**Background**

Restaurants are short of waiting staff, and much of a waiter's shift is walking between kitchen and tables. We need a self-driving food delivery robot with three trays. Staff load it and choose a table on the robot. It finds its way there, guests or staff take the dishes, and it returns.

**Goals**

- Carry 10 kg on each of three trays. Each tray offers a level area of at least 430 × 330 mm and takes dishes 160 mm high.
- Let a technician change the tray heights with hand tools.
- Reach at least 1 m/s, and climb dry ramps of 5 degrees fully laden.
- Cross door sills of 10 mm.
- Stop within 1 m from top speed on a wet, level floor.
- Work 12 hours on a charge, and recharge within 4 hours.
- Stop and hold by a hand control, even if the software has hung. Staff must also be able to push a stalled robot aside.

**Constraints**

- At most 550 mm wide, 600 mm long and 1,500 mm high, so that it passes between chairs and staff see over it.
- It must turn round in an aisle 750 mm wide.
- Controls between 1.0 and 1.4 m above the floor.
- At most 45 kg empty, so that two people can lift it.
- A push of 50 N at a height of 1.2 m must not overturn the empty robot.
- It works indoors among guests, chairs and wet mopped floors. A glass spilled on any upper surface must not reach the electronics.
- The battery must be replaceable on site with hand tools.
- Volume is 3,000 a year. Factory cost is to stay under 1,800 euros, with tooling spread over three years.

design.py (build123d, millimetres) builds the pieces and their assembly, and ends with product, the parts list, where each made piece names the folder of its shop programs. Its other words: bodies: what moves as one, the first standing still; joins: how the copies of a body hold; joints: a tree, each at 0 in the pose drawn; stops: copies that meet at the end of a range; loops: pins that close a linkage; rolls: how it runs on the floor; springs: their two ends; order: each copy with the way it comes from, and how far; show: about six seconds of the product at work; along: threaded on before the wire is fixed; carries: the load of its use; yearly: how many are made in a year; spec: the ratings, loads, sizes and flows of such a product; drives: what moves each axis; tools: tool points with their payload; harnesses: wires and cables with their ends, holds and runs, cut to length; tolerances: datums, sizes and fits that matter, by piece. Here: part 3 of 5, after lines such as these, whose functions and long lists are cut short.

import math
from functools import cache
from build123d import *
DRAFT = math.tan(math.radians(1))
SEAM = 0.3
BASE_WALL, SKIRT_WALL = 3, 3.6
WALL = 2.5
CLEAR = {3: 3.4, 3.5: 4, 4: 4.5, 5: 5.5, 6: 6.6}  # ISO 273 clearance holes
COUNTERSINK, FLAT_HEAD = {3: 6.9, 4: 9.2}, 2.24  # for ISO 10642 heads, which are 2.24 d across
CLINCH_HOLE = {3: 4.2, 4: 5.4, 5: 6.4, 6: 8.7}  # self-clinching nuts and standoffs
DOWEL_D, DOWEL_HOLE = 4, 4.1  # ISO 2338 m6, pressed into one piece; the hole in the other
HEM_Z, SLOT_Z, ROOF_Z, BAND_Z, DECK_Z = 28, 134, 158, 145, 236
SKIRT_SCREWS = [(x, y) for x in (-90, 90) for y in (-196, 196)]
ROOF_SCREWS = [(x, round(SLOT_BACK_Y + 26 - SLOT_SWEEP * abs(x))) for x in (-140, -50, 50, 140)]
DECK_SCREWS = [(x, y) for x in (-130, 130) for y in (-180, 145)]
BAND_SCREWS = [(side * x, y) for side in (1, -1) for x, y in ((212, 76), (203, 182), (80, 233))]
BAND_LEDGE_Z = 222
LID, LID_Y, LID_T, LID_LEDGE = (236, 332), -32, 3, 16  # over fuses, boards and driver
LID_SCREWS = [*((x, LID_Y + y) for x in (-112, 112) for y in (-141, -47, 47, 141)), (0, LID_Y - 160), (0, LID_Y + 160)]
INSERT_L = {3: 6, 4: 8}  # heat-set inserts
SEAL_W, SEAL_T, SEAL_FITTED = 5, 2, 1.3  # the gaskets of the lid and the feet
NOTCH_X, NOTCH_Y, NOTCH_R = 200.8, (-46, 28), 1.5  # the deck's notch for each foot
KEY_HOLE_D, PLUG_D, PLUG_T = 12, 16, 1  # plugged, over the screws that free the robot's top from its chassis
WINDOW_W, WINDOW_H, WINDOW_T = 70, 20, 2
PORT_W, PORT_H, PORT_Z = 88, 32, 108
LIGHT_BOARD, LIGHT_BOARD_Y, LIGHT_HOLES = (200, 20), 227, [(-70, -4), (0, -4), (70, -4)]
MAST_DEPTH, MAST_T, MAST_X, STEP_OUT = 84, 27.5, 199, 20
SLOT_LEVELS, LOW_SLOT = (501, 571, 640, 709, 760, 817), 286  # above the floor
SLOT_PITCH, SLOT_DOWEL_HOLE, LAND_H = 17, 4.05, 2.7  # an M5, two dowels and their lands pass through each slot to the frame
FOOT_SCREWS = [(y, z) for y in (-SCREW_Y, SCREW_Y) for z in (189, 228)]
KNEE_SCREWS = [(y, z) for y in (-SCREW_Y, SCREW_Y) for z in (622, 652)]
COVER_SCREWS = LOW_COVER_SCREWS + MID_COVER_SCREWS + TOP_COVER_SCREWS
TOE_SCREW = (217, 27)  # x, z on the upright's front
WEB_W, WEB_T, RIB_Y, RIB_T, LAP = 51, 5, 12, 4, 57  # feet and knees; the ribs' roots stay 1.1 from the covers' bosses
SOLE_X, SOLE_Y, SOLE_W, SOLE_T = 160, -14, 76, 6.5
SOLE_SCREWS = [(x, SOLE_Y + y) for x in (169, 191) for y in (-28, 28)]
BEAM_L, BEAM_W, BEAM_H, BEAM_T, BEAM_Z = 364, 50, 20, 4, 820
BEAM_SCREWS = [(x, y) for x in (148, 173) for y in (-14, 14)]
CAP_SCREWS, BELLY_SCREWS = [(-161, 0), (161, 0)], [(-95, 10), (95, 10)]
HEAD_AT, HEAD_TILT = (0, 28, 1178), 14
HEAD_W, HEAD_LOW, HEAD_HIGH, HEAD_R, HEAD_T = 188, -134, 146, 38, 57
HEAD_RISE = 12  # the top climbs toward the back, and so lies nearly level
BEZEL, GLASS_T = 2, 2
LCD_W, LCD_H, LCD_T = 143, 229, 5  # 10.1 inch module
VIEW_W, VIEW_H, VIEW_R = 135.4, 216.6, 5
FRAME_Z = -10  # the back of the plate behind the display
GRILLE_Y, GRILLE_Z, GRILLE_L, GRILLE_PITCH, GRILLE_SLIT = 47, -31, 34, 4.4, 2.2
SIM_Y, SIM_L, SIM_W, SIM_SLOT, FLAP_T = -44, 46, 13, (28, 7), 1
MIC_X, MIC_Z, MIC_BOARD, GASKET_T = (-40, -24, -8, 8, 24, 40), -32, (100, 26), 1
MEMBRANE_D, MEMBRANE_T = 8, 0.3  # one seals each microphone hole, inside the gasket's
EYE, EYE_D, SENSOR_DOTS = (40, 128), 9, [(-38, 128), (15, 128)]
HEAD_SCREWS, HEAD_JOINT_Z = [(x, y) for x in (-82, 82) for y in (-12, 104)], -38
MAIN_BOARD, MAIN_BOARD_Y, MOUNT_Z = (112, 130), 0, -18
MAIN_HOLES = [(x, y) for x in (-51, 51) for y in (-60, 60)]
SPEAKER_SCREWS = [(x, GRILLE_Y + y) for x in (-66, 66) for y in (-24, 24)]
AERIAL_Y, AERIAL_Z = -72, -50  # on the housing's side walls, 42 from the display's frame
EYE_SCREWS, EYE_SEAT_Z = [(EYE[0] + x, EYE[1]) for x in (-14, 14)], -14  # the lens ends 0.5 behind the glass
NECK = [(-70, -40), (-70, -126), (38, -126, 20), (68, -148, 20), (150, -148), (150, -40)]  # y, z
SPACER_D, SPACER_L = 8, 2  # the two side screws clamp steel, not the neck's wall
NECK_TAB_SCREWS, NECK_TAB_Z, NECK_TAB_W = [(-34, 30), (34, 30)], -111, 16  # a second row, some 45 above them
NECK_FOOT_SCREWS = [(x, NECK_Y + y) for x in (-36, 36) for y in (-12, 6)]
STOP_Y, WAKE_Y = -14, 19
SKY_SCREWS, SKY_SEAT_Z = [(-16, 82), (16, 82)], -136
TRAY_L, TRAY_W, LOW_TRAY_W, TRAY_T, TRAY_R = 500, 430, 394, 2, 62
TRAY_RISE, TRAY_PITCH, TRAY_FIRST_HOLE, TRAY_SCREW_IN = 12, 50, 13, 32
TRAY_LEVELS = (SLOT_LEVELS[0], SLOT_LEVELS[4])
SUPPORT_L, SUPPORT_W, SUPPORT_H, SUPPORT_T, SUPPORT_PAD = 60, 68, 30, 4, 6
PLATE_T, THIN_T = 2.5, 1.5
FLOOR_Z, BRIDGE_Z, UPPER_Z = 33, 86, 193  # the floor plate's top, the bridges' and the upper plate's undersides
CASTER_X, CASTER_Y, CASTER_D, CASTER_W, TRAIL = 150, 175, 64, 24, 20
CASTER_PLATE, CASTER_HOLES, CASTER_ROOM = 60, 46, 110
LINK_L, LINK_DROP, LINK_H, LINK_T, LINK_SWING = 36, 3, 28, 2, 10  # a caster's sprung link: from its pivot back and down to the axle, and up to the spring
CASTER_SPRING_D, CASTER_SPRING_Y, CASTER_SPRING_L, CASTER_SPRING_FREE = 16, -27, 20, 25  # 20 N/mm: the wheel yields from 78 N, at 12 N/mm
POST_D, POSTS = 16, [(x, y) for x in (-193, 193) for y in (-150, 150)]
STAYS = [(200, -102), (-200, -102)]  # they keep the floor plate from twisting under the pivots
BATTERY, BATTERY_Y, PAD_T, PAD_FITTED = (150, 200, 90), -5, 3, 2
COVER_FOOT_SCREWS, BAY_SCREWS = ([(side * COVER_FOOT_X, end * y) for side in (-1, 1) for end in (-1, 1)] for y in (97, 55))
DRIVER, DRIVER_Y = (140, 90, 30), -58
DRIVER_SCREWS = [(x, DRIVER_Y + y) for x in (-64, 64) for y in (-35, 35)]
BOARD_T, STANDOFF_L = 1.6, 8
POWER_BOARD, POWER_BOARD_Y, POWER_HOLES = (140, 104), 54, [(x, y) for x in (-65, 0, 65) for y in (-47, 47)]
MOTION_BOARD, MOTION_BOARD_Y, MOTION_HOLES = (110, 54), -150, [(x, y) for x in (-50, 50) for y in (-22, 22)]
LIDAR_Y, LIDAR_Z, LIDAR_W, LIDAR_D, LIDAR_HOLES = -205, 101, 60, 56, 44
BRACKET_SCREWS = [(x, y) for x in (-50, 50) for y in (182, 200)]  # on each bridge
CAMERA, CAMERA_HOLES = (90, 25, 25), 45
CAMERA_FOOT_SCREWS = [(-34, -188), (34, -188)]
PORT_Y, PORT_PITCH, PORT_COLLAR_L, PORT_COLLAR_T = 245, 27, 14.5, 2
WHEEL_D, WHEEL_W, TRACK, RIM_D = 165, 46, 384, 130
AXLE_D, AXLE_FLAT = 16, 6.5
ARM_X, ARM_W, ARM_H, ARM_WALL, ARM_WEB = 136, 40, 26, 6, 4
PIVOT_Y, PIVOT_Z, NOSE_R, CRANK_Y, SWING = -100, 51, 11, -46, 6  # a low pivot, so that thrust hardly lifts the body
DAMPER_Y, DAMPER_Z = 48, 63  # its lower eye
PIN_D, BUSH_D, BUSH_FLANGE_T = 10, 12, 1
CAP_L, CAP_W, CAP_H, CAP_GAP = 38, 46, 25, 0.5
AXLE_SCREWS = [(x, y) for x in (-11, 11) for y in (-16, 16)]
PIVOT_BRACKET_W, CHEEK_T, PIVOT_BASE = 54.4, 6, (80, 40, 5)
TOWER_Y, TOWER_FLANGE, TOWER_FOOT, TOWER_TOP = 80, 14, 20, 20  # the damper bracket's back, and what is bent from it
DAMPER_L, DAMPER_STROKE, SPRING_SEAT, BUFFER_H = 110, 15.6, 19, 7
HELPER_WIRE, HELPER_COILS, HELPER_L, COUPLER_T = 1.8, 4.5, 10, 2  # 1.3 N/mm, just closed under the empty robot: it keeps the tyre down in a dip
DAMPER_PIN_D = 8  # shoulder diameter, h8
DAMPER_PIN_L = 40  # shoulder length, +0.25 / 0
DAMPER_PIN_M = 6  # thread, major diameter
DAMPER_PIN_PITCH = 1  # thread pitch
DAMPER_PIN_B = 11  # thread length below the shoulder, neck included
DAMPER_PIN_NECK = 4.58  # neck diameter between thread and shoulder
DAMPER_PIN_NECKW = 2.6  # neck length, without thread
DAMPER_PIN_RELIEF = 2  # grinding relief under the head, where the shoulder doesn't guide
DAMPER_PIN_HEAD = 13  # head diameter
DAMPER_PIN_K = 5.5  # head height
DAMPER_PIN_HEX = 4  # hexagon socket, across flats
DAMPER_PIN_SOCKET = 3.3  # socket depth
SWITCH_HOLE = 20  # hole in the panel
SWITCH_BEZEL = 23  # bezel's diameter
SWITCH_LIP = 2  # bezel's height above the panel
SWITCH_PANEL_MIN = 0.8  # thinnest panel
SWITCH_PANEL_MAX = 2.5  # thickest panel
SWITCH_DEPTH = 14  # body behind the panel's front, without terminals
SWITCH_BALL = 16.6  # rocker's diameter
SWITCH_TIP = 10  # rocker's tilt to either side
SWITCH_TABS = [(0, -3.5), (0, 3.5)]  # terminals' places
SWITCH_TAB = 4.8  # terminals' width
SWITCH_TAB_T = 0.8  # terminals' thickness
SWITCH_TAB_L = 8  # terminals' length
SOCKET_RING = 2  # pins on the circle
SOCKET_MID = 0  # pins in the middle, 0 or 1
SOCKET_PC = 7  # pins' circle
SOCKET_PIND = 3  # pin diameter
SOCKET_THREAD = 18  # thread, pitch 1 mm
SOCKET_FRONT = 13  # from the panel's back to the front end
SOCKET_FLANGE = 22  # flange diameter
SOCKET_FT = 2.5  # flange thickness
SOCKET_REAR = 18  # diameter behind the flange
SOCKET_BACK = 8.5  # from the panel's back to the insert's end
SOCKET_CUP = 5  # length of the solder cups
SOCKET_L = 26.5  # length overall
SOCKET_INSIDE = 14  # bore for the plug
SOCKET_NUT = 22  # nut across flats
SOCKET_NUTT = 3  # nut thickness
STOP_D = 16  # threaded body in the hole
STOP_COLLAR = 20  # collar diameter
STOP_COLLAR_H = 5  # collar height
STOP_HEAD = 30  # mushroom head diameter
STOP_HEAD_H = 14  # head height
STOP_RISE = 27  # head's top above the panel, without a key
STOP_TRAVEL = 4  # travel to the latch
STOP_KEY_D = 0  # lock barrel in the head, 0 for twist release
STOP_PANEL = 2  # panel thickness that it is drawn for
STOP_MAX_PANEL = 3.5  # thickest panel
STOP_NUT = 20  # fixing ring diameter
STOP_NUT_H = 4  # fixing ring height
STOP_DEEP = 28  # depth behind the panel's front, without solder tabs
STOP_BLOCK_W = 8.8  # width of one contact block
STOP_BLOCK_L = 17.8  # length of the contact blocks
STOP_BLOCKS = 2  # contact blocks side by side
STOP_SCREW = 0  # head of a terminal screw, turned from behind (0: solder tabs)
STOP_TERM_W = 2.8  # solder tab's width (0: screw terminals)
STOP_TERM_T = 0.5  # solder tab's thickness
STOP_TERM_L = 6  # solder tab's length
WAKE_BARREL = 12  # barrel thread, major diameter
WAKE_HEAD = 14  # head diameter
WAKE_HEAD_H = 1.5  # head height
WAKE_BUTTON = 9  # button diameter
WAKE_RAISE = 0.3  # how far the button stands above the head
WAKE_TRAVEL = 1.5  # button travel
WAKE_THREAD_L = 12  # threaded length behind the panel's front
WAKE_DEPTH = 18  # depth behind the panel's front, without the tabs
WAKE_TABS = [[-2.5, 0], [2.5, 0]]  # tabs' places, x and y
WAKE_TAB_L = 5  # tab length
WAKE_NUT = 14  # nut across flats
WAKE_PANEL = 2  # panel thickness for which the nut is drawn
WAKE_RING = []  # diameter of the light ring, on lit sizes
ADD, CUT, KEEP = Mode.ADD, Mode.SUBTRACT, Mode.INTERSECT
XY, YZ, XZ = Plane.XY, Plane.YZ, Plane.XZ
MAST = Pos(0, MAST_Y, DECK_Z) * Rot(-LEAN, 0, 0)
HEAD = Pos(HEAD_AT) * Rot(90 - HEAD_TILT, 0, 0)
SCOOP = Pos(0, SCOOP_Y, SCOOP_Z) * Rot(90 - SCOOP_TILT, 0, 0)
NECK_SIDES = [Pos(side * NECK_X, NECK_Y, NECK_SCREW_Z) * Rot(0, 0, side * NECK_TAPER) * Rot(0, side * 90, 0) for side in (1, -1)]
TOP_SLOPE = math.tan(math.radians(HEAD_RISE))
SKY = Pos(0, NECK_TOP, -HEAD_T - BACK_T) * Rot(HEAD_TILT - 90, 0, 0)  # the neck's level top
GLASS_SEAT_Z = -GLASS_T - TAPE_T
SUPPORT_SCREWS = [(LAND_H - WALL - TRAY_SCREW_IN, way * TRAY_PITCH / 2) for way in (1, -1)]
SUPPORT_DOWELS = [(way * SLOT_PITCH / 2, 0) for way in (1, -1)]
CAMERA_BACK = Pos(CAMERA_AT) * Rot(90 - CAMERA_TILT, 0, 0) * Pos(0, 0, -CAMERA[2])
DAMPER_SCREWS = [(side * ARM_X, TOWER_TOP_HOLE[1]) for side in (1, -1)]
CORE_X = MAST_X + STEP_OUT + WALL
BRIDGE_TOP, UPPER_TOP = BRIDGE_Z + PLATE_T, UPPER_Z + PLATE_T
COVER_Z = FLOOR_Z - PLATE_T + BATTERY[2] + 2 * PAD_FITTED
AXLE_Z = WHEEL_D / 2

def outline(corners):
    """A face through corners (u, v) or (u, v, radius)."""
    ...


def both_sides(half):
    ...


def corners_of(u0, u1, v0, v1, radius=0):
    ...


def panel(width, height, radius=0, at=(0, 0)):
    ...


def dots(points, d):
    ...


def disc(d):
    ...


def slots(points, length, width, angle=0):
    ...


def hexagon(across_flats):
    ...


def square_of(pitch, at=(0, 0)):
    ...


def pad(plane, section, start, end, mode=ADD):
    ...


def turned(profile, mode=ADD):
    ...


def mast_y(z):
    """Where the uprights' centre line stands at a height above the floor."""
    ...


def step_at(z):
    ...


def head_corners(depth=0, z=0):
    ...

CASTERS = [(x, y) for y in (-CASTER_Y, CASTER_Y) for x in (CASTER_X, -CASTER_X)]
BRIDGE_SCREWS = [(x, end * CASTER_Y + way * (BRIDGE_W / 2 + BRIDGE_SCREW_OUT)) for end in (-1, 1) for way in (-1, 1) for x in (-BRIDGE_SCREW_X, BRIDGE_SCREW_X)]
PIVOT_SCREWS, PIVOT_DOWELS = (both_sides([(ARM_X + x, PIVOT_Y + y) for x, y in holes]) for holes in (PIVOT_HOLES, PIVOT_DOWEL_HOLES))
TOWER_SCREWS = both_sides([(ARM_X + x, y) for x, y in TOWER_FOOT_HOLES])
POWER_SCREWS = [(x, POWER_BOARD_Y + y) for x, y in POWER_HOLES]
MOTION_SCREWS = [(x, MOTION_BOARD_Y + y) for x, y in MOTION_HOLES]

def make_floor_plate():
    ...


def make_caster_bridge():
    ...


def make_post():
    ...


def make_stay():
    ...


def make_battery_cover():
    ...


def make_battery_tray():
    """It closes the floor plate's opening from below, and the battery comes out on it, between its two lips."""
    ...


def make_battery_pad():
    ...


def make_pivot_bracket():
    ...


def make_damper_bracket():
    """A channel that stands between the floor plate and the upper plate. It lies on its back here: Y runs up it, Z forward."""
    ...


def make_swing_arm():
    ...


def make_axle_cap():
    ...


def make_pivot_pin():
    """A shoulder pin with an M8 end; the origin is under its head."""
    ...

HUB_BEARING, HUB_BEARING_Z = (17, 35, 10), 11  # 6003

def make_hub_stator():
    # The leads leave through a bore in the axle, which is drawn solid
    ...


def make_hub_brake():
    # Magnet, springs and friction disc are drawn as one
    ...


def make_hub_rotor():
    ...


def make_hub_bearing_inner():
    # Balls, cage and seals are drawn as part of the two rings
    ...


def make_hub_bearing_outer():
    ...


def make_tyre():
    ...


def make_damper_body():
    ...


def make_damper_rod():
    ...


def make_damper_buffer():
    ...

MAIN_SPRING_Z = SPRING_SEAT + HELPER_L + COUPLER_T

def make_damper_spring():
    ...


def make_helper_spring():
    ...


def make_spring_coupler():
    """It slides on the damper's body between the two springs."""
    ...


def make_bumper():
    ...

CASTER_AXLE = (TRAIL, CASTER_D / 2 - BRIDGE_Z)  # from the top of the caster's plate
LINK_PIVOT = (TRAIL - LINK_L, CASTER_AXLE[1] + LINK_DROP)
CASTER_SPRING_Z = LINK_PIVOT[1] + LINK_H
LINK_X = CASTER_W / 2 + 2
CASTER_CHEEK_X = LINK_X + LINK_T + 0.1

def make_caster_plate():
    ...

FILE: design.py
def make_caster_fork():
    """The axle's ends run in two curved slots, which end the link's swing both ways."""
    (y, z), front, wide = CASTER_AXLE, CASTER_SPRING_Y - LINK_T, CASTER_CHEEK_X + LINK_T
    with BuildSketch() as slot:
        with BuildLine(mode=Mode.PRIVATE):
            swing = CenterArc(LINK_PIVOT, math.hypot(LINK_L, LINK_DROP), -math.degrees(math.atan2(LINK_DROP, LINK_L)), LINK_SWING)
        SlotArc(swing, 8.1)
    with BuildPart() as fork:
        pad(XY, disc(46), -10.1, -7.1)
        for side in (1, -1):
            pad(YZ, outline([(-14, -9), (front, CASTER_SPRING_Z + 10), (front, z - 8, 12), (y + 10, z - 8, 6), (y + 10, z + 14, 6), (14, -9)]), side * CASTER_CHEEK_X, side * wide)
        pad(YZ, outline(corners_of(front, CASTER_SPRING_Y, CASTER_SPRING_Z - 10, CASTER_SPRING_Z + 10)), -wide, wide)
        pad(YZ, dots([LINK_PIVOT], 6), -wide, wide)
        pad(YZ, slot.sketch, -wide, wide, CUT)
        pad(XY, disc(12.1), -11, 0, CUT)
    return fork.part


def make_caster_link():
    (y, z), seat, nose, wide = CASTER_AXLE, CASTER_SPRING_Y + CASTER_SPRING_L, LINK_PIVOT[0] - 7, LINK_X + LINK_T
    low, high = (CASTER_SPRING_Z + way * CASTER_SPRING_D / 2 for way in (-1, 1))
    with BuildPart() as link:
        for side in (1, -1):
            pad(YZ, outline([(nose, z - 5, 5), (y + 7, z - 7, 5), (y + 7, z + 7, 5), (seat + LINK_T, high), (seat, high), (nose, z + 10, 5)]), side * LINK_X, side * wide)
        pad(YZ, outline(corners_of(seat, seat + LINK_T, low, high)), -wide, wide)
        pad(YZ, dots([CASTER_AXLE], 8), -CASTER_CHEEK_X - LINK_T, CASTER_CHEEK_X + LINK_T)
        pad(YZ, dots([LINK_PIVOT], 6.1), -wide, wide, CUT)
    return link.part


def make_caster_spring():
    # Cellular polyurethane; the pegs that centre its ends are left off
    with BuildPart() as spring:
        turned(corners_of(2, CASTER_SPRING_D / 2, 0, CASTER_SPRING_L, 1))
    return spring.part


def make_caster_wheel():
    half = CASTER_W / 2
    face = [(4.05, half + 1.8), (11, half + 1.8), (12, half - 5), (22, half - 5), (24, half), (CASTER_D / 2, half, 6)]
    with BuildPart() as wheel:
        turned([*face, *((r, -z, *radius) for r, z, *radius in reversed(face))])
    return wheel.part


def make_battery():
    with BuildPart() as battery:
        pad(XY, panel(*BATTERY[:2]), 0, BATTERY[2])
        fillet(battery.edges(), 4)
    return battery.part


DRIVER_FLANGE_T = 3
DRIVER_SOCKETS = {"supply": (0, 30, 17, 9), "bus": (0, -32, 14, 7), "enable": (-20, 30, 8, 7), "left phases": (42, 28, 21, 9), "right phases": (-42, 28, 21, 9), "left encoder": (42, 4, 19, 7), "right encoder": (-42, 4, 19, 7)}


def make_motor_driver():
    width, length, height = DRIVER
    with BuildPart() as driver:
        pad(XY, panel(width, length, 3), 0, DRIVER_FLANGE_T)
        pad(XY, panel(width - 22, length, 3), 0, height - 3)
        for x, y, across, along in DRIVER_SOCKETS.values():
            pad(XY, panel(across, along, at=(x, y)), 0, height)
        pad(XY, dots([(x, y - DRIVER_Y) for x, y in DRIVER_SCREWS], CLEAR[3]), 0, height, CUT)
    return driver.part


def make_lidar():
    shoulder, top = SLOT_Z - BASE_WALL - 1 - LIDAR_Z, ROOF_Z - 1 - LIDAR_Z
    with BuildPart() as lidar:
        pad(XY, panel(LIDAR_W, LIDAR_W, 8), 0, shoulder)
        turned([(0, 1), (LIDAR_D / 2, 1), (LIDAR_D / 2, shoulder + 7), (LIDAR_D / 2 - 4, top, 3), (0, top)])
        pad(XY, dots(square_of(LIDAR_HOLES), 3), 0, 7, CUT)
    return lidar.part


def make_depth_camera():
    with BuildPart() as camera:
        pad(XY, panel(*CAMERA[:2], 8), 0, CAMERA[2])
        pad(XY, dots([(x, 1) for x in (-25, -8, 8, 25)], 9), CAMERA[2] - 1, CAMERA[2], CUT)
        pad(XY, dots(both_sides([(CAMERA_HOLES / 2, 0)]), 3), 0, 6, CUT)
    return camera.part


def make_touch_glass():
    # One pane, bonded to the display; its clear middle is drawn with the display and its clear spots as holes
    with BuildPart() as glass:
        pad(XY, outline(head_corners(BEZEL + SEAM)), -GLASS_T, 0)
        pad(XY, panel(VIEW_W, VIEW_H, VIEW_R), -GLASS_T, 0, CUT)
        pad(XY, dots([EYE], EYE_D + 0.5), -GLASS_T, 0, CUT)
        pad(XY, dots(SENSOR_DOTS, 2.5), -GLASS_T, 0, CUT)
    return glass.part


def make_display():
    with BuildPart() as display:
        pad(XY, panel(LCD_W, LCD_H), -GLASS_T - LCD_T, -GLASS_T)
        pad(XY, panel(VIEW_W, VIEW_H, VIEW_R), -GLASS_T, 0)
        pad(XY, panel(26, 6, at=(0, -92)), FRAME_Z, -GLASS_T)
    return display.part


def make_front_camera():
    with BuildPart() as camera:
        pad(XY, panel(36, 14, 2), -BOARD_T, 0)
        pad(XY, panel(13, 13), 0, 6)
        pad(XY, disc(EYE_D), 0, 11.5)
        pad(XY, panel(10, 5), -BOARD_T - 4, 0)
        pad(XY, dots([(x - EYE[0], 0) for x, _ in EYE_SCREWS], 3.2), -BOARD_T, 0, CUT)
    return camera.part


def make_ceiling_camera():
    """The origin is between its screws; the lens looks plumb upward."""
    lens = Plane(Pos(0, 2, 14) * Rot(HEAD_TILT - 90, 0, 0))
    with BuildPart() as camera:
        pad(XY, panel(40, 20, 2), 0, BOARD_T)
        pad(XY, panel(22, 20, 2), 0, 26)
        pad(lens, disc(14), 0, 20)
        pad(XY, dots([(x, 0) for x, _ in SKY_SCREWS], 3.2), 0, BOARD_T, CUT)
    return camera.part


def make_speaker():
    """A box speaker that sounds toward +X; the origin is between its screws."""
    with BuildPart() as speaker:
        pad(YZ, panel(70, 30, 5, (0, -15)), 6, 25)
        pad(YZ, slots([(0, -15)], 62, 24), 23.5, 25, CUT)
        pad(XY, outline(corners_of(-5, 8, -29, 29, 2)), -BOARD_T, 0)
        pad(XY, dots([(0, y - GRILLE_Y) for _, y in SPEAKER_SCREWS[:2]], 3.2), -BOARD_T, 0, CUT)
    return speaker.part


MODULE_W = 41


def make_compute_module():
    with BuildPart() as module:
        pad(XY, panel(MODULE_W, MODULE_W), 0, 6)
        with Locations((0, 0, 15)):
            with GridLocations(4.9, 0, 9, 1):
                Box(1.5, MODULE_W, 18)
    return module.part


def make_microphone_membrane():
    with BuildPart() as membrane:
        pad(XY, disc(MEMBRANE_D), 0, MEMBRANE_T)
    return membrane.part


def make_card_reader():
    with BuildPart() as reader:
        pad(XY, panel(26, SIM_W, at=(-3, 0)), -18, 0)
        pad(XY, panel(13, 1.2, at=(-3, 0)), -14, 0, CUT)
    return reader.part


def make_aerial():
    with BuildPart() as aerial:
        pad(XY, panel(44, 12, 1), 0, 1)
    return aerial.part

def make_damper_pin_screw():
    down = (Align.CENTER, Align.CENTER, Align.MAX)
    with BuildPart() as screw:
        with Locations((0, 0, DAMPER_PIN_L + DAMPER_PIN_K)):
            Cylinder(DAMPER_PIN_HEAD / 2, DAMPER_PIN_K, align=down)
        chamfer(screw.edges().group_by(Axis.Z)[-1], 0.04 * DAMPER_PIN_HEAD)
        with BuildSketch(Plane.XY.offset(DAMPER_PIN_L + DAMPER_PIN_K)):
            RegularPolygon(DAMPER_PIN_HEX / 2, 6, major_radius=False)
        extrude(amount=-DAMPER_PIN_SOCKET, mode=Mode.SUBTRACT)
        with Locations((0, 0, DAMPER_PIN_L)):
            Cylinder(0.47 * DAMPER_PIN_D, DAMPER_PIN_RELIEF, align=down)
        with Locations((0, 0, DAMPER_PIN_L - DAMPER_PIN_RELIEF)):
            Cylinder(DAMPER_PIN_D / 2, DAMPER_PIN_L - DAMPER_PIN_RELIEF, align=down)  # the ground shoulder
        chamfer(screw.edges().group_by(Axis.Z)[0], 0.03 * DAMPER_PIN_D)
        Cylinder(DAMPER_PIN_NECK / 2, DAMPER_PIN_NECKW, align=down)
        with Locations((0, 0, -DAMPER_PIN_NECKW)):
            Cylinder(DAMPER_PIN_M / 2, DAMPER_PIN_B - DAMPER_PIN_NECKW, align=down)  # the thread, at its major diameter
        chamfer(screw.edges().group_by(Axis.Z)[0], 0.6 * DAMPER_PIN_PITCH)
    return screw.part


def make_switch_body():
    r, down = SWITCH_HOLE / 2 - 0.15, (Align.CENTER, Align.CENTER, Align.MAX)
    with BuildPart() as body:
        Cylinder(SWITCH_BEZEL / 2, SWITCH_LIP, align=(Align.CENTER, Align.CENTER, Align.MIN))
        fillet(body.edges().group_by(Axis.Z)[-1], SWITCH_LIP / 2)
        Cylinder(r, SWITCH_DEPTH, align=down)
        with BuildSketch(Plane.XZ):
            for s in (-1, 1):
                with BuildLine():
                    Polyline((s * (r - 1), -SWITCH_PANEL_MIN), (s * (r + 0.15), -SWITCH_PANEL_MIN), (s * (r + 0.9), -SWITCH_PANEL_MAX - 0.4), (s * (r - 0.2), -SWITCH_DEPTH + 1), (s * (r - 1), -SWITCH_DEPTH + 1), close=True)
                make_face()
        extrude(amount=2.5, both=True)  # sprung wings: their slope grips the hole's back edge at any panel thickness
        Sphere(SWITCH_BALL / 2 + 0.2, mode=Mode.SUBTRACT)  # the seat that the rocker tips in
        with Locations(*[(x, y, 0.5 - SWITCH_DEPTH) for x, y in SWITCH_TABS]):
            Box(SWITCH_TAB, SWITCH_TAB_T, SWITCH_TAB_L + 0.5, align=down)
        with Locations(*[Location((x, y, 3 - SWITCH_DEPTH - SWITCH_TAB_L), (90, 0, 0)) for x, y in SWITCH_TABS]):
            Cylinder(SWITCH_TAB / 6, 2, mode=Mode.SUBTRACT)
    return body.part


def make_switch_rocker():
    r, up = SWITCH_BALL / 2, SWITCH_LIP - 0.2
    with BuildPart() as rocker:
        with Locations(Location((0, 0, 0), (SWITCH_TIP, 0, 0))):
            Sphere(r)  # a ball cut to a rocker, so that it tips in its seat without a gap
            with Locations((0, 0, -r / 2)):
                Box(2 * r, 2 * r, r, align=(Align.CENTER, Align.CENTER, Align.MAX), mode=Mode.SUBTRACT)
            for side, align in ((1, Align.MIN), (-1, Align.MAX)):
                with Locations(Location((0, 0, up), (side * SWITCH_TIP, 0, 0))):
                    Box(3 * r, 3 * r, 2 * r, align=(Align.CENTER, align, Align.MIN), mode=Mode.SUBTRACT)
            with Locations(Location((0, 0, up), (SWITCH_TIP, 0, 0))):
                with Locations((0, r / 2, 0)):
                    Box(r / 12, r / 3, 0.4, mode=Mode.SUBTRACT)  # I
            with Locations(Location((0, 0, up), (-SWITCH_TIP, 0, 0))):
                with Locations((0, -r / 2, 0)):
                    Torus(r / 6, r / 24, mode=Mode.SUBTRACT)  # O
    return rocker.part


def make_stop_body():
    with BuildPart() as body:
        Cylinder(STOP_COLLAR / 2, STOP_COLLAR_H, align=(Align.CENTER, Align.CENTER, Align.MIN))
        fillet(body.edges().group_by(Axis.Z)[-1], 1.2)
        Cylinder(STOP_D / 2, STOP_MAX_PANEL + STOP_NUT_H + 2, rotation=(180, 0, 0), align=(Align.CENTER, Align.CENTER, Align.MIN))
        with Locations((0, 0, STOP_COLLAR_H)):
            Cylinder(0.41 * STOP_D + 0.15, 2 * STOP_TRAVEL + 2, mode=Mode.SUBTRACT)  # the head's stem slides here
    return body.part


def make_stop_head():
    with BuildPart() as head:
        with Locations((0, 0, STOP_RISE - STOP_HEAD_H / 2)):
            Cylinder(STOP_HEAD / 2, STOP_HEAD_H)
        fillet(head.edges().group_by(Axis.Z)[-1], 0.5 * STOP_HEAD_H)
        fillet(head.edges().group_by(Axis.Z)[0], 1.5)
        with Locations((0, 0, STOP_COLLAR_H - 0.8)):
            Cylinder(0.41 * STOP_D, STOP_RISE - STOP_COLLAR_H - 2, align=(Align.CENTER, Align.CENTER, Align.MIN))
        if STOP_KEY_D:
            with Locations((0, 0, STOP_RISE - 1)):
                Cylinder(STOP_KEY_D / 2, 5, align=(Align.CENTER, Align.CENTER, Align.MIN))
            with Locations((0, 0, STOP_RISE + 4)):
                Box(2, 0.55 * STOP_KEY_D, 6, mode=Mode.SUBTRACT)  # keyway
        else:
            with BuildSketch(Plane.XY.offset(STOP_RISE)):  # arrows that show the way to turn
                for a in (0, 120, 240):
                    SlotArc(CenterArc((0, 0), 0.19 * STOP_HEAD, a, 60), 0.035 * STOP_HEAD)
                    with Locations(Location((0.19 * STOP_HEAD * math.cos(math.radians(a)), 0.19 * STOP_HEAD * math.sin(math.radians(a)), 0), (0, 0, a + 30))):
                        RegularPolygon(0.07 * STOP_HEAD, 3)
            extrude(amount=-0.7, mode=Mode.SUBTRACT)
    return head.part


def make_stop_nut():
    with BuildPart() as nut:
        with Locations((0, 0, -STOP_PANEL - STOP_NUT_H / 2)):
            Cylinder(STOP_NUT / 2, STOP_NUT_H)
            with PolarLocations(STOP_NUT / 2, 12):
                Cylinder(0.05 * STOP_NUT, STOP_NUT_H, mode=Mode.SUBTRACT)
            Cylinder(STOP_D / 2, STOP_NUT_H, mode=Mode.SUBTRACT)
    return nut.part


def make_stop_contacts():
    top = -STOP_MAX_PANEL - STOP_NUT_H - 2
    with BuildPart() as contacts:
        with Locations((0, 0, top - 3)):
            Box(STOP_COLLAR, STOP_COLLAR, 6)  # coupling on the body's end
        fillet(contacts.edges().filter_by(Axis.Z), 2)
        with Locations((0, 0, (top - 6 - STOP_DEEP) / 2)):
            with GridLocations(STOP_BLOCK_W, 0, STOP_BLOCKS, 1):
                Box(STOP_BLOCK_W - 0.3, STOP_BLOCK_L, STOP_DEEP + top - 6)
        if STOP_SCREW:
            with GridLocations(STOP_BLOCK_W, STOP_BLOCK_L, STOP_BLOCKS, 2):
                with Locations((0, 0, 8 - STOP_DEEP)):
                    Box(4.5, 12, 4.5, mode=Mode.SUBTRACT)  # the wire goes in at the block's end
            with GridLocations(STOP_BLOCK_W, STOP_BLOCK_L - 10, STOP_BLOCKS, 2):
                with Locations((0, 0, -STOP_DEEP)):
                    Cylinder(STOP_SCREW / 2 + 0.5, 6, mode=Mode.SUBTRACT)
                with Locations((0, 0, 2.2 - STOP_DEEP)):
                    Cylinder(STOP_SCREW / 2, 2.4)  # terminal screw, sunk
                with Locations((0, 0, 1 - STOP_DEEP)):
                    Box(STOP_SCREW, 1, 1.6, mode=Mode.SUBTRACT)
        else:
            with Locations((0, 0, -STOP_DEEP - STOP_TERM_L / 2)):
                with GridLocations(STOP_BLOCK_W, STOP_BLOCK_L - 1.6 * STOP_TERM_W, STOP_BLOCKS, 2):
                    Box(STOP_TERM_W, STOP_TERM_T, STOP_TERM_L)
    return contacts.part


def make_wake_body():
    with BuildPart() as body:
        with Locations((0, 0, WAKE_HEAD_H / 2)):
            Cylinder(WAKE_HEAD / 2, WAKE_HEAD_H)
        chamfer(body.edges().sort_by(Axis.Z)[-1], 0.8)
        with Locations((0, 0, -WAKE_THREAD_L / 2)):
            Cylinder(WAKE_BARREL / 2, WAKE_THREAD_L)
        with Locations((0, 0, -WAKE_DEPTH / 2)):
            Cylinder(WAKE_BARREL / 2 - 1, WAKE_DEPTH)  # plastic switch block
        with Locations(*[(x, y, -WAKE_DEPTH - WAKE_TAB_L / 2) for x, y in WAKE_TABS]):
            Box(0.5, 2.2 if WAKE_BARREL < 14 else 2.8, WAKE_TAB_L)
        with Locations(*[Location((x, y, -WAKE_DEPTH - WAKE_TAB_L + 2), (0, 90, 0)) for x, y in WAKE_TABS]):
            Cylinder(0.6, 1, mode=Mode.SUBTRACT)
        for ring in WAKE_RING:  # light ring round the button
            with Locations((0, 0, WAKE_HEAD_H)):
                Cylinder(ring / 2, 0.5, mode=Mode.SUBTRACT)
        with Locations((0, 0, WAKE_HEAD_H - 2.6 - WAKE_TRAVEL)):
            Cylinder(WAKE_BUTTON / 2 + 0.1, 9, align=(Align.CENTER, Align.CENTER, Align.MIN), mode=Mode.SUBTRACT)
    return body.part


def make_wake_button():
    with BuildPart() as button:
        with Locations((0, 0, WAKE_HEAD_H - 2.5)):
            Cylinder(WAKE_BUTTON / 2, 2.5 + WAKE_RAISE, align=(Align.CENTER, Align.CENTER, Align.MIN))
        fillet(button.edges().sort_by(Axis.Z)[-1], 0.25)
    return button.part


def make_wake_nut():
    with BuildPart() as nut:
        with BuildSketch(Plane.XY.offset(-WAKE_PANEL)):
            RegularPolygon(WAKE_NUT / 2, 6, major_radius=False)
            Circle(WAKE_BARREL / 2 + 0.04, mode=Mode.SUBTRACT)
        extrude(amount=-3)
    return nut.part


def make_socket_shell():
    with BuildPart() as shell:
        with BuildSketch(Plane.XY.offset(-SOCKET_BACK)):
            Circle(SOCKET_REAR / 2)
        extrude(amount=SOCKET_BACK)
        with BuildSketch(Plane.XY.offset(-SOCKET_FT)):
            Circle(SOCKET_FLANGE / 2)
        extrude(amount=SOCKET_FT)
        with BuildSketch():
            Circle(SOCKET_THREAD / 2)
        extrude(amount=SOCKET_FRONT)
        chamfer(shell.faces().sort_by(Axis.Z)[-1].edges(), 0.4)
        Cylinder(SOCKET_INSIDE / 2, 3 * SOCKET_L, mode=Mode.SUBTRACT)
        with Locations((0, SOCKET_INSIDE / 2, 0)):  # the slot for the plug's key
            Box(2.2, 1.2, SOCKET_FRONT + 1, align=(Align.CENTER, Align.CENTER, Align.MIN), mode=Mode.SUBTRACT)
    return shell.part


def make_socket_insert():
    with BuildPart() as insert:
        with Locations((0, 0, -SOCKET_BACK)):
            Cylinder(SOCKET_INSIDE / 2 - 0.03, SOCKET_BACK + 1, align=(Align.CENTER, Align.CENTER, Align.MIN))
        with PolarLocations(SOCKET_PC / 2, SOCKET_RING, start_angle=90 + 180 / SOCKET_RING):
            Cylinder(SOCKET_PIND / 2 + 0.03, 3 * SOCKET_L, mode=Mode.SUBTRACT)
        if SOCKET_MID:
            Cylinder(SOCKET_PIND / 2 + 0.03, 3 * SOCKET_L, mode=Mode.SUBTRACT)
    return insert.part


def make_socket_pins():
    with BuildPart() as pins:
        with BuildSketch(Plane.XY.offset(-SOCKET_BACK - SOCKET_CUP)) as ends:
            with PolarLocations(SOCKET_PC / 2, SOCKET_RING, start_angle=90 + 180 / SOCKET_RING):
                Circle(SOCKET_PIND / 2)
            if SOCKET_MID:
                Circle(SOCKET_PIND / 2)
        extrude(amount=SOCKET_L - 2)
        chamfer(pins.faces().group_by(Axis.Z)[-1].edges(), 0.2 * SOCKET_PIND)
        with BuildSketch(Plane.XY.offset(-SOCKET_BACK - SOCKET_CUP)):  # hollow ends for the solder
            with PolarLocations(SOCKET_PC / 2, SOCKET_RING, start_angle=90 + 180 / SOCKET_RING):
                Circle(0.32 * SOCKET_PIND)
            if SOCKET_MID:
                Circle(0.32 * SOCKET_PIND)
        extrude(amount=SOCKET_CUP - 0.5, mode=Mode.SUBTRACT)
    return pins.part


def make_socket_nut():
    with BuildPart() as nut:
        with BuildSketch(Plane.XY.offset(2)):
            RegularPolygon(SOCKET_NUT / 2, 6, major_radius=False)
            Circle(SOCKET_THREAD / 2 + 0.04, mode=Mode.SUBTRACT)
        extrude(amount=SOCKET_NUTT)
    return nut.part


def make_hole_plug():
    """Drawn free: the hole squeezes its hollow stem."""
    stem, wall = KEY_HOLE_D / 2 + 0.4, 2
    with BuildPart() as plug:
        turned([(0, 0), (PLUG_D / 2, 0), (PLUG_D / 2, -PLUG_T), (stem, -PLUG_T), (stem, -4), (stem - 1, -5), (stem - wall, -5), (stem - wall, -PLUG_T), (0, -PLUG_T)])
    return plug.part


def make_tie_mount():
    with BuildPart() as mount:
        pad(XY, panel(19, 19, 2), 0, 1.5)
        pad(XY, panel(9, 5), 0, 5)
        pad(XY, panel(5, 6), 1.5, 3.5, CUT)
    return mount.part


# Standard parts

CAP_HEADS = {3: (5.5, 2.5), 4: (7, 3), 5: (8.5, 4), 6: (10, 5)}  # ISO 4762: head, key
BUTTON_HEADS = {4: (7.6, 2.2, 2.5), 5: (9.5, 2.75, 3), 6: (10.5, 3.3, 4)}  # ISO 7380: head, height, key
PAN_HEADS = {2.9: (5.5, 2.4), 3: (5.6, 2.4), 3.5: (6.6, 2.9)}
CLINCH_BODIES = {3: (6.3, 1.5), 4: (7.9, 2), 5: (8.7, 2), 6: (11, 4)}
LOCK_NUTS = {3: (5.5, 2.4, 4), 6: (10, 5.2, 7), 8: (13, 6.8, 9.2)}
WASHER_T = 1.6  # ISO 7089, M6 and M8


def shank(d, length):
    return [(0, -length), (0.38 * d, -length), (d / 2, 0.12 * d - length), (d / 2, 0)]


def cross_recess(d, top):
    for size in ((d, 0.25 * d), (0.25 * d, d)):
        pad(XY, panel(*size), top - 0.4 * d, top, CUT)


def make_cap_screw(d, length):
    head, key = CAP_HEADS[d]
    with BuildPart() as screw:
        turned([*shank(d, length), (head / 2, 0), (head / 2, 0.9 * d), (0.45 * head, d), (0, d)])
        pad(XY, hexagon(key), 0.45 * d, d, CUT)
    return screw.part


def make_button_screw(d, length):
    head, height, key = BUTTON_HEADS[d]
    with BuildPart() as screw:
        turned([*shank(d, length), (head / 2, 0), (head / 2, 0.2 * height), (0.3 * head, height, 0.2 * head), (0, height)])
        pad(XY, hexagon(key), 0.4 * height, height, CUT)
    return screw.part


def make_flat_screw(d, length):
    with BuildPart() as screw:
        turned([*shank(d, length)[:3], (d / 2, (1 - FLAT_HEAD) * d / 2), (FLAT_HEAD * d / 2, 0), (0, 0)])
        pad(XY, hexagon((d + 1) / 2), -0.44 * d, 0, CUT)
    return screw.part


def make_pan_screw(d, length, tapping=True):
    head, height = PAN_HEADS[d]
    point = [(0, -length), (0.1 * d, -length), (d / 2, 0.8 * d - length), (d / 2, 0)]
    with BuildPart() as screw:
        turned([*(point if tapping else shank(d, length)), (head / 2, 0), (head / 2, height, 0.5 * height), (0, height)])
        cross_recess(d, height)
    return screw.part


def make_countersunk_screw(d, length):
    with BuildPart() as screw:
        turned([*shank(d, length)[:3], (d / 2, -d / 2), (d, 0), (0, 0)])
        cross_recess(d, 0)
    return screw.part


def make_lock_nut(d):
    flats, body, height = LOCK_NUTS[d]
    with BuildPart() as nut:
        pad(XY, hexagon(flats), 0, body)
        turned([(0, body), (0.47 * flats, body), (0.4 * flats, height), (0, height)])
        pad(XY, disc(d), 0, height, CUT)
    return nut.part


def make_washer(d):
    with BuildPart() as washer:
        turned(corners_of(d / 2 + 0.2, d, 0, WASHER_T))
    return washer.part


def make_spacer():
    with BuildPart() as spacer:
        turned(corners_of(2.65, SPACER_D / 2, 0, SPACER_L))
    return spacer.part


def make_dowel(length):
    with BuildPart() as dowel:
        pad(XY, disc(DOWEL_D), 0, length)
        chamfer(dowel.edges().filter_by(GeomType.CIRCLE), 0.4)
    return dowel.part


def make_insert(d):
    with BuildPart() as insert:
        turned(corners_of(d / 2, d / 2 + 0.5, -INSERT_L[d], 0))
    return insert.part


def make_clinch_nut(d):
    # Clinch nuts, studs and standoffs are drawn without the teeth and heads that sink into the sheet
    body, height = CLINCH_BODIES[d]
    with BuildPart() as nut:
        turned([(d / 2, -0.9), (CLINCH_HOLE[d] / 2, -0.9), (CLINCH_HOLE[d] / 2, 0), (body / 2, 0), (body / 2, height), (d / 2, height)])
    return nut.part


def make_stud(d, length):
    with BuildPart() as stud:
        turned([(0, 0), *((r, -z) for r, z in shank(d, length))])
    return stud.part


def make_standoff():
    with BuildPart() as standoff:
        turned(corners_of(1.5, CLINCH_HOLE[3] / 2, 0, STANDOFF_L))
    return standoff.part


def make_bush():
    # Sold oversize for a 12 H7 seat, and drawn as pressed in
    with BuildPart() as bush:
        turned([(PIN_D / 2, -6), (BUSH_D / 2 - 0.3, -6), (BUSH_D / 2, -5.2), (BUSH_D / 2, 0), (9, 0), (9, BUSH_FLANGE_T), (PIN_D / 2, BUSH_FLANGE_T)])
    return bush.part


# Where each copy stands. Of a pair, the robot's left (+X) comes first.

SIDES = (1, -1)
HERE, OVER = Pos(), Rot(180, 0, 0)
HAND = {side: Rot(0, 0, 90 - 90 * side) for side in SIDES}
FACING = {side: HAND[side] * Rot(0, 90, 0) for side in SIDES}  # Z toward that side


def at(points, z, frame=HERE, turn=HERE):
    return [frame * Pos(x, y, z) * turn for x, y in points]


def from_inside(points, depth, frame=MAST):
    """Screws that go into both uprights, their heads at a depth behind the inner face."""
    return [frame * Pos(side * (MAST_X + step_at(z) + depth), y, z) * FACING[-side] for side in SIDES for y, z in points]


SUNK = {size: (across - FLAT_HEAD * size) / 2 for size, across in COUNTERSINK.items()}
HUBS = [Pos(side * TRACK / 2, 0, AXLE_Z) * FACING[side] for side in SIDES]
HUB_BEARINGS = [hub * Pos(0, 0, z) for hub in HUBS for z in (HUB_BEARING_Z, -HUB_BEARING_Z - HUB_BEARING[2])]
ARMS = [Pos(side * ARM_X, 0, AXLE_Z) for side in SIDES]
PIVOTS = [Pos(side * ARM_X, PIVOT_Y, PIVOT_Z) * FACING[side] for side in SIDES]
DAMPERS = [Pos(side * ARM_X, DAMPER_Y, DAMPER_Z) for side in SIDES]
DAMPER_EYES = [Pos(side * ARM_X, DAMPER_Y, DAMPER_Z + z) * FACING[side] for z in (0, DAMPER_L) for side in SIDES]
CASTER_SPRINGS = at(CASTERS, BRIDGE_Z, turn=Pos(0, CASTER_SPRING_Y, CASTER_SPRING_Z) * Rot(-90, 0, 0))
CASTER_SCREWS = [hole for caster in CASTERS for hole in square_of(CASTER_HOLES, caster)]
SUPPORTS = [Pos(side * (MAST_X + step_at(z - DECK_Z) + WALL - LAND_H), mast_y(z), z) * HAND[side] for z in (LOW_SLOT, *TRAY_LEVELS) for side in SIDES]
LOW_TRAY = Pos(0, mast_y(LOW_SLOT), LOW_SLOT + TRAY_RISE)
TRAYS = [Pos(0, mast_y(z) - TRAY_FIRST_HOLE - (k + 0.5) * TRAY_PITCH, z + TRAY_RISE) for k, z in enumerate(TRAY_LEVELS)]
MAIN = HEAD * Pos(0, MAIN_BOARD_Y, MOUNT_Z) * Rot(0, 180, 0)
MICS = HEAD * Pos(0, HEAD_HIGH - WALL - MIC_Z * TOP_SLOPE, MIC_Z) * Rot(90 + HEAD_RISE, 0, 0)
STOP, WAKE = (HEAD * Pos(0, y, NECK[1][1]) * Rot(0, 180, 0) for y in (STOP_Y, WAKE_Y))
RELEASE, SWITCH, SOCKET = (Pos(x, y, PORT_Z) * Rot(-90, 0, 0) for x, y in ((-PORT_PITCH, PORT_Y), (0, PORT_Y), (PORT_PITCH, PORT_Y - THIN_T)))
SPEAKERS = [HEAD * Pos(side * SPEAKER_SCREWS[-1][0], GRILLE_Y, MOUNT_Z) * HAND[side] for side in SIDES]
FRONT_EYE = HEAD * Pos(*EYE, EYE_SEAT_Z)
SKY_EYE = HEAD * Pos(0, SKY_SCREWS[0][1], SKY_SEAT_Z)
AERIALS = [HEAD * Pos(side * (HEAD_W / 2 - WALL - AERIAL_Z * DRAFT), AERIAL_Y, AERIAL_Z) * Rot(0, -side, 0) * HAND[-side] * YZ.location for side in SIDES]
CARD_READER = HEAD * Pos(HEAD_W / 2 - WALL - GRILLE_Z * DRAFT, SIM_Y, GRILLE_Z) * Rot(0, -1, 0) * YZ.location
MODULE_AT = (0, 5)
MOTOR_TIES = [Pos(side * (BATTERY[0] / 2 + 2), -72, AXLE_Z + 3) * FACING[side] * Rot(0, 0, -side * 90) for side in SIDES]
PLATE_TIES = [Pos(x, y, UPPER_TOP) * Rot(0, 0, turn) for x, y, turn in ((116, -35, 90), (116, 105, 90), (150, -110, 35), (-165, 55, 210), (-116, -50, 270))]
PORT_TIES = at([(PORT_PITCH, 188), (-PORT_PITCH / 2, 184)], BRIDGE_TOP + THIN_T, turn=Rot(0, 0, -90))
DRIVER_TIE = Pos(11 - DRIVER[0] / 2, DRIVER_Y - 20, COVER_Z + 18) * FACING[-1] * Rot(0, 0, -90)
BEAM_TIES = [MAST * HAND[side] * Pos(165, -BEAM_W / 2, BEAM_Z + BEAM_H / 2) * Rot(90, 0, 180) for side in SIDES]

PLACES = {
    "Floor plate": [Pos(0, 0, FLOOR_Z - PLATE_T)],
    "Floor nut": at(BRIDGE_SCREWS + PIVOT_SCREWS + TOWER_SCREWS, FLOOR_Z - PLATE_T, turn=OVER),
    "Battery cover nut": at(COVER_FOOT_SCREWS, FLOOR_Z - PLATE_T, turn=OVER),
    "Caster bridge": [HAND[end] * Pos(0, CASTER_Y, BRIDGE_Z) for end in (-1, 1)],
    "Bridge screw": at(BRIDGE_SCREWS, FLOOR_Z + PLATE_T),
    "Bridge nut": [place for end in (-1, 1) for place in at([p for p in SKIRT_SCREWS + BRACKET_SCREWS if p[1] > 0], BRIDGE_Z, HAND[end], OVER)],
    "Caster plate": at(CASTERS, BRIDGE_Z),
    "Caster fork": at(CASTERS, BRIDGE_Z),
    "Caster link": at(CASTERS, BRIDGE_Z),
    "Caster spring": CASTER_SPRINGS,
    "Caster wheel": at(CASTERS, BRIDGE_Z, turn=Pos(0, *CASTER_AXLE) * FACING[1]),
    "Caster screw": at(CASTER_SCREWS, BRIDGE_Z - PLATE_T, turn=OVER),
    "Caster nut": at(CASTER_SCREWS, BRIDGE_TOP),
    "Post": at(POSTS, BRIDGE_TOP),
    "Post screw": at(POSTS, BRIDGE_Z, turn=OVER) + at(POSTS, UPPER_TOP),
    "Stay": at(STAYS, FLOOR_Z),
    "Stay screw": at(STAYS, FLOOR_Z - PLATE_T, turn=OVER) + at(STAYS, UPPER_TOP),
    "Pivot bracket": at(both_sides([(ARM_X, PIVOT_Y)]), FLOOR_Z),
    "Pivot dowel": at(PIVOT_DOWELS, FLOOR_Z - 3),
    "Pivot bracket screw": at(PIVOT_SCREWS, FLOOR_Z + PIVOT_BASE[2]),
    "Pivot pin": [pivot * Pos(0, 0, PIVOT_BRACKET_W / 2) for pivot in PIVOTS],
    "Pivot washer": [pivot * OVER * Pos(0, 0, PIVOT_BRACKET_W / 2) for pivot in PIVOTS],
    "Pivot nut": [pivot * OVER * Pos(0, 0, PIVOT_BRACKET_W / 2 + WASHER_T) for pivot in PIVOTS],
    "Pivot bush": [pivot * end * Pos(0, 0, ARM_W / 2) for pivot in PIVOTS for end in (HERE, OVER)],
    "Swing arm": ARMS,
    "Axle cap": ARMS,
    "Axle screw": [place for arm in ARMS for place in at(AXLE_SCREWS, CAP_H - AXLE_FLAT, arm)],
    "Hub motor stator": HUBS,
    "Hub brake": HUBS,
    "Hub motor rotor": HUBS,
    "Hub bearing inner ring": HUB_BEARINGS,
    "Hub bearing outer ring": HUB_BEARINGS,
    "Tyre": HUBS,
    "Damper body": DAMPERS,
    "Damper rod": DAMPERS,
    "Damper buffer": [damper * Pos(0, 0, DAMPER_L - SPRING_SEAT - 3) for damper in DAMPERS],
    "Damper spring": [damper * Pos(0, 0, MAIN_SPRING_Z) for damper in DAMPERS],
    "Spring coupler": [damper * Pos(0, 0, SPRING_SEAT + HELPER_L) for damper in DAMPERS],
    "Helper spring": [damper * Pos(0, 0, SPRING_SEAT) for damper in DAMPERS],
    "Damper pin": [eye * Pos(0, 0, -ARM_W / 2) for eye in DAMPER_EYES],
    "Damper pin washer": [eye * OVER * Pos(0, 0, ARM_W / 2) for eye in DAMPER_EYES],
    "Damper pin nut": [eye * OVER * Pos(0, 0, ARM_W / 2 + WASHER_T) for eye in DAMPER_EYES],
    "Damper bracket": at(both_sides([(ARM_X, TOWER_Y)]), FLOOR_Z, turn=Rot(90, 0, 0)),
    "Damper bracket nut": at(DAMPER_SCREWS, UPPER_Z - PLATE_T, turn=OVER),
    "Damper bracket screw": at(TOWER_SCREWS, FLOOR_Z + PLATE_T) + at(DAMPER_SCREWS, UPPER_TOP),
    "Droop stop": at(both_sides([(ARM_X + ARM_W / 2 - ARM_WALL, 0)]), FLOOR_Z),
    "Battery tray": [Pos(0, 0, FLOOR_Z - 2 * PLATE_T)],
    "Battery tray nut": at(BAY_SCREWS, FLOOR_Z + THIN_T),
    "Battery tray screw": at(BAY_SCREWS, FLOOR_Z - 2 * PLATE_T, turn=OVER),
    "Battery pad": [Pos(0, BATTERY_Y, FLOOR_Z - PLATE_T), Pos(0, BATTERY_Y, COVER_Z - PAD_T)],
    "Battery": [Pos(0, BATTERY_Y, FLOOR_Z - PLATE_T + PAD_FITTED)],
    "Battery cover": [Pos(0, 0, COVER_Z)],
    "Battery cover screw": at(COVER_FOOT_SCREWS, FLOOR_Z + THIN_T),
    "Motor driver": [Pos(0, DRIVER_Y, COVER_Z + THIN_T)],
    "Driver stud": at(DRIVER_SCREWS, COVER_Z),
    "Driver nut": at(DRIVER_SCREWS, COVER_Z + THIN_T + DRIVER_FLANGE_T),
    "Power board standoff": at(POWER_SCREWS, COVER_Z),
    "Power board": [Pos(0, POWER_BOARD_Y, COVER_Z + STANDOFF_L)],
    "Power board screw": at(POWER_SCREWS, COVER_Z + STANDOFF_L + BOARD_T),
    "Lidar bracket": [Pos(0, LIDAR_Y, LIDAR_Z - THIN_T)],
    "Lidar": [Pos(0, LIDAR_Y, LIDAR_Z)],
    "Lidar screw": at(square_of(LIDAR_HOLES, (0, LIDAR_Y)), LIDAR_Z - THIN_T, turn=OVER),
    "Port bracket": [Pos(0, 0, BRIDGE_TOP)],
    "Bracket screw": [place for end in (-1, 1) for place in at(BRACKET_SCREWS, BRIDGE_TOP + THIN_T, HAND[end])],
    "Main switch": [SWITCH],
    "Main switch rocker": [SWITCH],
    "Charge socket": [SOCKET],
    "Charge socket insert": [SOCKET],
    "Charge socket pins": [SOCKET],
    "Charge socket nut": [SOCKET * Pos(0, 0, THIN_T - 2)],
    "Release button body": [RELEASE],
    "Release button": [RELEASE],
    "Release button nut": [RELEASE * Pos(0, 0, WAKE_PANEL - THIN_T)],
    "Port collar": [SWITCH],
    "Skirt": [HERE],
    "Skirt screw": at(SKIRT_SCREWS, BRIDGE_TOP + WALL),
    "Slot roof": [HERE],
    "Roof screw": at(ROOF_SCREWS, ROOF_Z + WALL),
    "Light board": [Pos(0, LIGHT_BOARD_Y, BAND_Z)],
    "Light board screw": at(LIGHT_HOLES, BAND_Z + BOARD_T, Pos(0, LIGHT_BOARD_Y)),
    "Upper plate": [Pos(0, 0, UPPER_Z)],
    "Hatch kerb": [Pos(0, 0, UPPER_TOP)],
    "Foot nut": at(both_sides(SOLE_SCREWS), UPPER_Z, turn=OVER),
    "Deck nut": at(DECK_SCREWS, UPPER_Z, turn=OVER),
    "Motion board standoff": at(MOTION_SCREWS, UPPER_Z),
    "Motion board": [Pos(0, MOTION_BOARD_Y, UPPER_Z + STANDOFF_L)],
    "Motion board screw": at(MOTION_SCREWS, UPPER_Z + STANDOFF_L + BOARD_T),
    "Camera bracket": [Pos(0, 0, UPPER_Z - THIN_T)],
    "Camera bracket nut": at(CAMERA_FOOT_SCREWS, UPPER_Z - THIN_T, turn=OVER),
    "Camera bracket screw": at(CAMERA_FOOT_SCREWS, UPPER_TOP),
    "Depth camera": [CAMERA_BACK],
    "Depth camera screw": at(both_sides([(CAMERA_HOLES / 2, 0)]), -THIN_T, CAMERA_BACK, OVER),
    "Tie mount": [*MOTOR_TIES, *PLATE_TIES, *PORT_TIES, DRIVER_TIE, *BEAM_TIES],
    "Rear band": [HERE],
    "Light diffuser": [HERE],
    "Left foot": [HERE],
    "Right foot": [HERE],
    "Foot screw": [Pos(x, y, UPPER_TOP + SOLE_T - DRAFT * (MAST_X + WALL + WEB_T - abs(x) - 3)) for x, y in both_sides(SOLE_SCREWS)],
    "Deck": [HERE],
    "Depth window": [SCOOP * Pos(0, 0, 0.2 - WINDOW_T)],
    "Deck screw": at(DECK_SCREWS, UPPER_TOP + WALL),
    "Band screw": at(BAND_SCREWS, BAND_LEDGE_Z + WALL),
    "Lid insert": at(LID_SCREWS, DECK_Z - LID_T),
    "Lid gasket": [Pos(0, 0, DECK_Z - LID_T - SEAL_FITTED)],
    "Foot gasket": [Pos(0, sum(NOTCH_Y) / 2, DECK_Z) * HAND[side] * Pos(0, -sum(NOTCH_Y) / 2) for side in SIDES],
    "Hole plug": at(POSTS + DAMPER_SCREWS, DECK_Z),
    "Deck lid": [Pos(0, 0, DECK_Z - LID_T)],
    "Lid screw": at(LID_SCREWS, DECK_Z - SUNK[3]),
    "Deck mat": [Pos(0, 0, DECK_Z)],

    "Left core": [MAST * Pos(CORE_X, 0)],
    "Right core": [MAST * Pos(-CORE_X, 0)],
    "Lower core screw": from_inside(FOOT_SCREWS, WALL + SUNK[4]),
    "Upper core screw": from_inside(KNEE_SCREWS, WALL + SUNK[4]),
    "Knee": [MAST * HAND[side] for side in SIDES],
    "Arch beam": [MAST * Pos(0, 0, BEAM_Z)],
    "Beam screw": at(both_sides(BEAM_SCREWS), BEAM_Z + BEAM_T, MAST),
    "Left neck bracket": [MAST * Pos(0, 0, BEAM_Z + BEAM_T)],
    "Right neck bracket": [MAST * Pos(0, 0, BEAM_Z + BEAM_T)],
    "Neck bracket screw": at(NECK_FOOT_SCREWS, BEAM_Z + BEAM_T + PLATE_T, MAST),
    "Neck nut": [MAST * side * Pos(0, 0, -WALL - PLATE_T) * OVER for side in NECK_SIDES],
    "Neck spacer": [MAST * side * Pos(0, 0, -WALL) for side in NECK_SIDES],
    "Neck screw": [MAST * side * Pos(0, 0, SPACER_L - WALL) for side in NECK_SIDES],
    "Neck insert": at(NECK_TAB_SCREWS, NECK_TAB_Z, HEAD),
    "Neck tab screw": at(NECK_TAB_SCREWS, NECK_TAB_Z + PLATE_T, HEAD),
    "Arch shell": [MAST],
    "Arch shell screw": at(BELLY_SCREWS, BEAM_Z - WALL, MAST, OVER),
    "Arch cap": [MAST],
    "Arch cap screw": at(CAP_SCREWS, BEAM_Z - SOLE_T - WALL, MAST, OVER),
    "Left liner": [MAST],
    "Right liner": [MAST],
    "Left cover": [MAST],
    "Right cover": [MAST],
    "Cover screw": from_inside(COVER_SCREWS, 0.1),
    "Toe screw": [MAST * Pos(side * TOE_SCREW[0], SEAM - MAST_DEPTH / 2, TOE_SCREW[1]) * Rot(90, 0, 0) for side in SIDES],
    "Head back": [HEAD],
    "Ceiling window": [HEAD * SKY],
    "Ceiling camera": [SKY_EYE],
    "Ceiling camera screw": at(SKY_SCREWS, SKY_SEAT_Z + BOARD_T, HEAD),
    "Stop button body": [STOP],
    "Stop button head": [STOP],
    "Stop button contacts": [STOP],
    "Stop button nut": [STOP * Pos(0, 0, STOP_PANEL - WALL)],
    "Wake button body": [WAKE],
    "Wake button": [WAKE],
    "Wake button nut": [WAKE * Pos(0, 0, WAKE_PANEL - WALL)],
    "Head housing": [HEAD],
    "Head screw": at(HEAD_SCREWS, HEAD_JOINT_Z - WALL, HEAD, OVER),
    "Card door": [HEAD * Pos(HEAD_W / 2 - 0.5, SIM_Y, GRILLE_Z) * YZ.location],
    "Card reader": [CARD_READER],
    "Glass tape": [HEAD * Pos(0, 0, GLASS_SEAT_Z)],
    "Touch glass": [HEAD],
    "Display": [HEAD],
    "Main board": [MAIN],
    "Compute module": [MAIN * Pos(*MODULE_AT, BOARD_T)],
    "Front camera": [FRONT_EYE],
    "Speaker": SPEAKERS,
    "Aerial": AERIALS,
    "Head inner screw": at(MAIN_HOLES, BOARD_T, MAIN) + at(SPEAKER_SCREWS, MOUNT_Z - BOARD_T, HEAD, OVER) + at(EYE_SCREWS, EYE_SEAT_Z - BOARD_T, HEAD, OVER),
    "Microphone membrane": at([(x, 0) for x in MIC_X], 0, MICS),
    "Microphone gasket": [MICS],
    "Microphone board": [MICS * Pos(0, 0, GASKET_T)],
    "Tray support": SUPPORTS,
    "Support dowel": [support * Pos(0.5 - SUPPORT_T, y, z) * FACING[1] for support in SUPPORTS for y, z in SUPPORT_DOWELS],
    "Support screw": [support * Pos(-SUPPORT_T, 0) * FACING[-1] for support in SUPPORTS],
    "Low tray": [LOW_TRAY],
    "Tray": TRAYS,
    "Tray screw": [place for support in SUPPORTS for place in at(SUPPORT_SCREWS, TRAY_RISE + TRAY_T, support)],
    "Low tray mat": [LOW_TRAY * Pos(0, 0, TRAY_T)],
    "Tray mat": [place * Pos(0, 0, TRAY_T) for place in TRAYS],
}


def placed(name, piece):
    return [place * piece for place in PLACES[name]]


if __name__ == "__main__":
    assembly = Compound(
        children=[
            *placed("Floor plate", make_floor_plate()),  # Floor plate
            *placed("Floor nut", make_clinch_nut(5)),  # Floor nut
            *placed("Battery cover nut", make_clinch_nut(4)),  # Battery cover nut
            *placed("Caster bridge", make_caster_bridge()),  # Caster bridge
            *placed("Bridge screw", make_cap_screw(5, 8)),  # Bridge screw
            *placed("Bridge nut", make_clinch_nut(4)),  # Bridge nut
            *placed("Caster plate", make_caster_plate()),  # Caster plate
            *placed("Caster fork", make_caster_fork()),  # Caster fork
            *placed("Caster link", make_caster_link()),  # Caster link
            *placed("Caster spring", make_caster_spring()),  # Caster spring
            *placed("Caster wheel", make_caster_wheel()),  # Caster wheel
            *placed("Caster screw", make_cap_screw(5, 8)),  # Caster screw
            *placed("Caster nut", make_clinch_nut(5)),  # Caster nut
            *placed("Post", make_post()),  # Post
            *placed("Post screw", make_cap_screw(6, 14)),  # Post screw
            *placed("Stay", make_stay()),  # Stay
            *placed("Stay screw", make_button_screw(6, 12)),  # Stay screw
            *placed("Pivot bracket", make_pivot_bracket()),  # Pivot bracket
            *placed("Pivot dowel", make_dowel(8)),  # Pivot dowel
            *placed("Pivot bracket screw", make_cap_screw(5, 10)),  # Pivot bracket screw
            *placed("Pivot pin", make_pivot_pin()),  # Pivot pin
            *placed("Pivot washer", make_washer(8)),  # Pivot washer
            *placed("Pivot nut", make_lock_nut(8)),  # Pivot nut
            *placed("Pivot bush", make_bush()),  # Pivot bush
            *placed("Swing arm", make_swing_arm()),  # Swing arm
            *placed("Axle cap", make_axle_cap()),  # Axle cap
            *placed("Axle screw", make_cap_screw(5, 35)),  # Axle screw
            *placed("Hub motor stator", make_hub_stator()),  # Hub motor stator
            *placed("Hub brake", make_hub_brake()),  # Hub brake
            *placed("Hub motor rotor", make_hub_rotor()),  # Hub motor rotor
            *placed("Hub bearing inner ring", make_hub_bearing_inner()),  # Hub bearing inner ring
            *placed("Hub bearing outer ring", make_hub_bearing_outer()),  # Hub bearing outer ring
            *placed("Tyre", make_tyre()),  # Tyre
            *placed("Damper body", make_damper_body()),  # Damper body
            *placed("Damper rod", make_damper_rod()),  # Damper rod
            *placed("Damper buffer", make_damper_buffer()),  # Damper buffer
            *placed("Damper spring", make_damper_spring()),  # Damper spring
            *placed("Spring coupler", make_spring_coupler()),  # Spring coupler
            *placed("Helper spring", make_helper_spring()),  # Helper spring
            *placed("Damper pin", make_damper_pin_screw()),  # Damper pin
            *placed("Damper pin washer", make_washer(6)),  # Damper pin washer
            *placed("Damper pin nut", make_lock_nut(6)),  # Damper pin nut
            *placed("Damper bracket", make_damper_bracket()),  # Damper bracket
            *placed("Damper bracket nut", make_clinch_nut(5)),  # Damper bracket nut
            *placed("Damper bracket screw", make_cap_screw(5, 8)),  # Damper bracket screw
            *placed("Droop stop", make_bumper()),  # Droop stop
            *placed("Battery tray", make_battery_tray()),  # Battery tray
            *placed("Battery tray nut", make_clinch_nut(4)),  # Battery tray nut
            *placed("Battery tray screw", make_button_screw(4, 10)),  # Battery tray screw
            *placed("Battery pad", make_battery_pad()),  # Battery pad
            *placed("Battery", make_battery()),  # Battery
            *placed("Battery cover", make_battery_cover()),  # Battery cover
            *placed("Battery cover screw", make_cap_screw(4, 8)),  # Battery cover screw
            *placed("Motor driver", make_motor_driver()),  # Motor driver
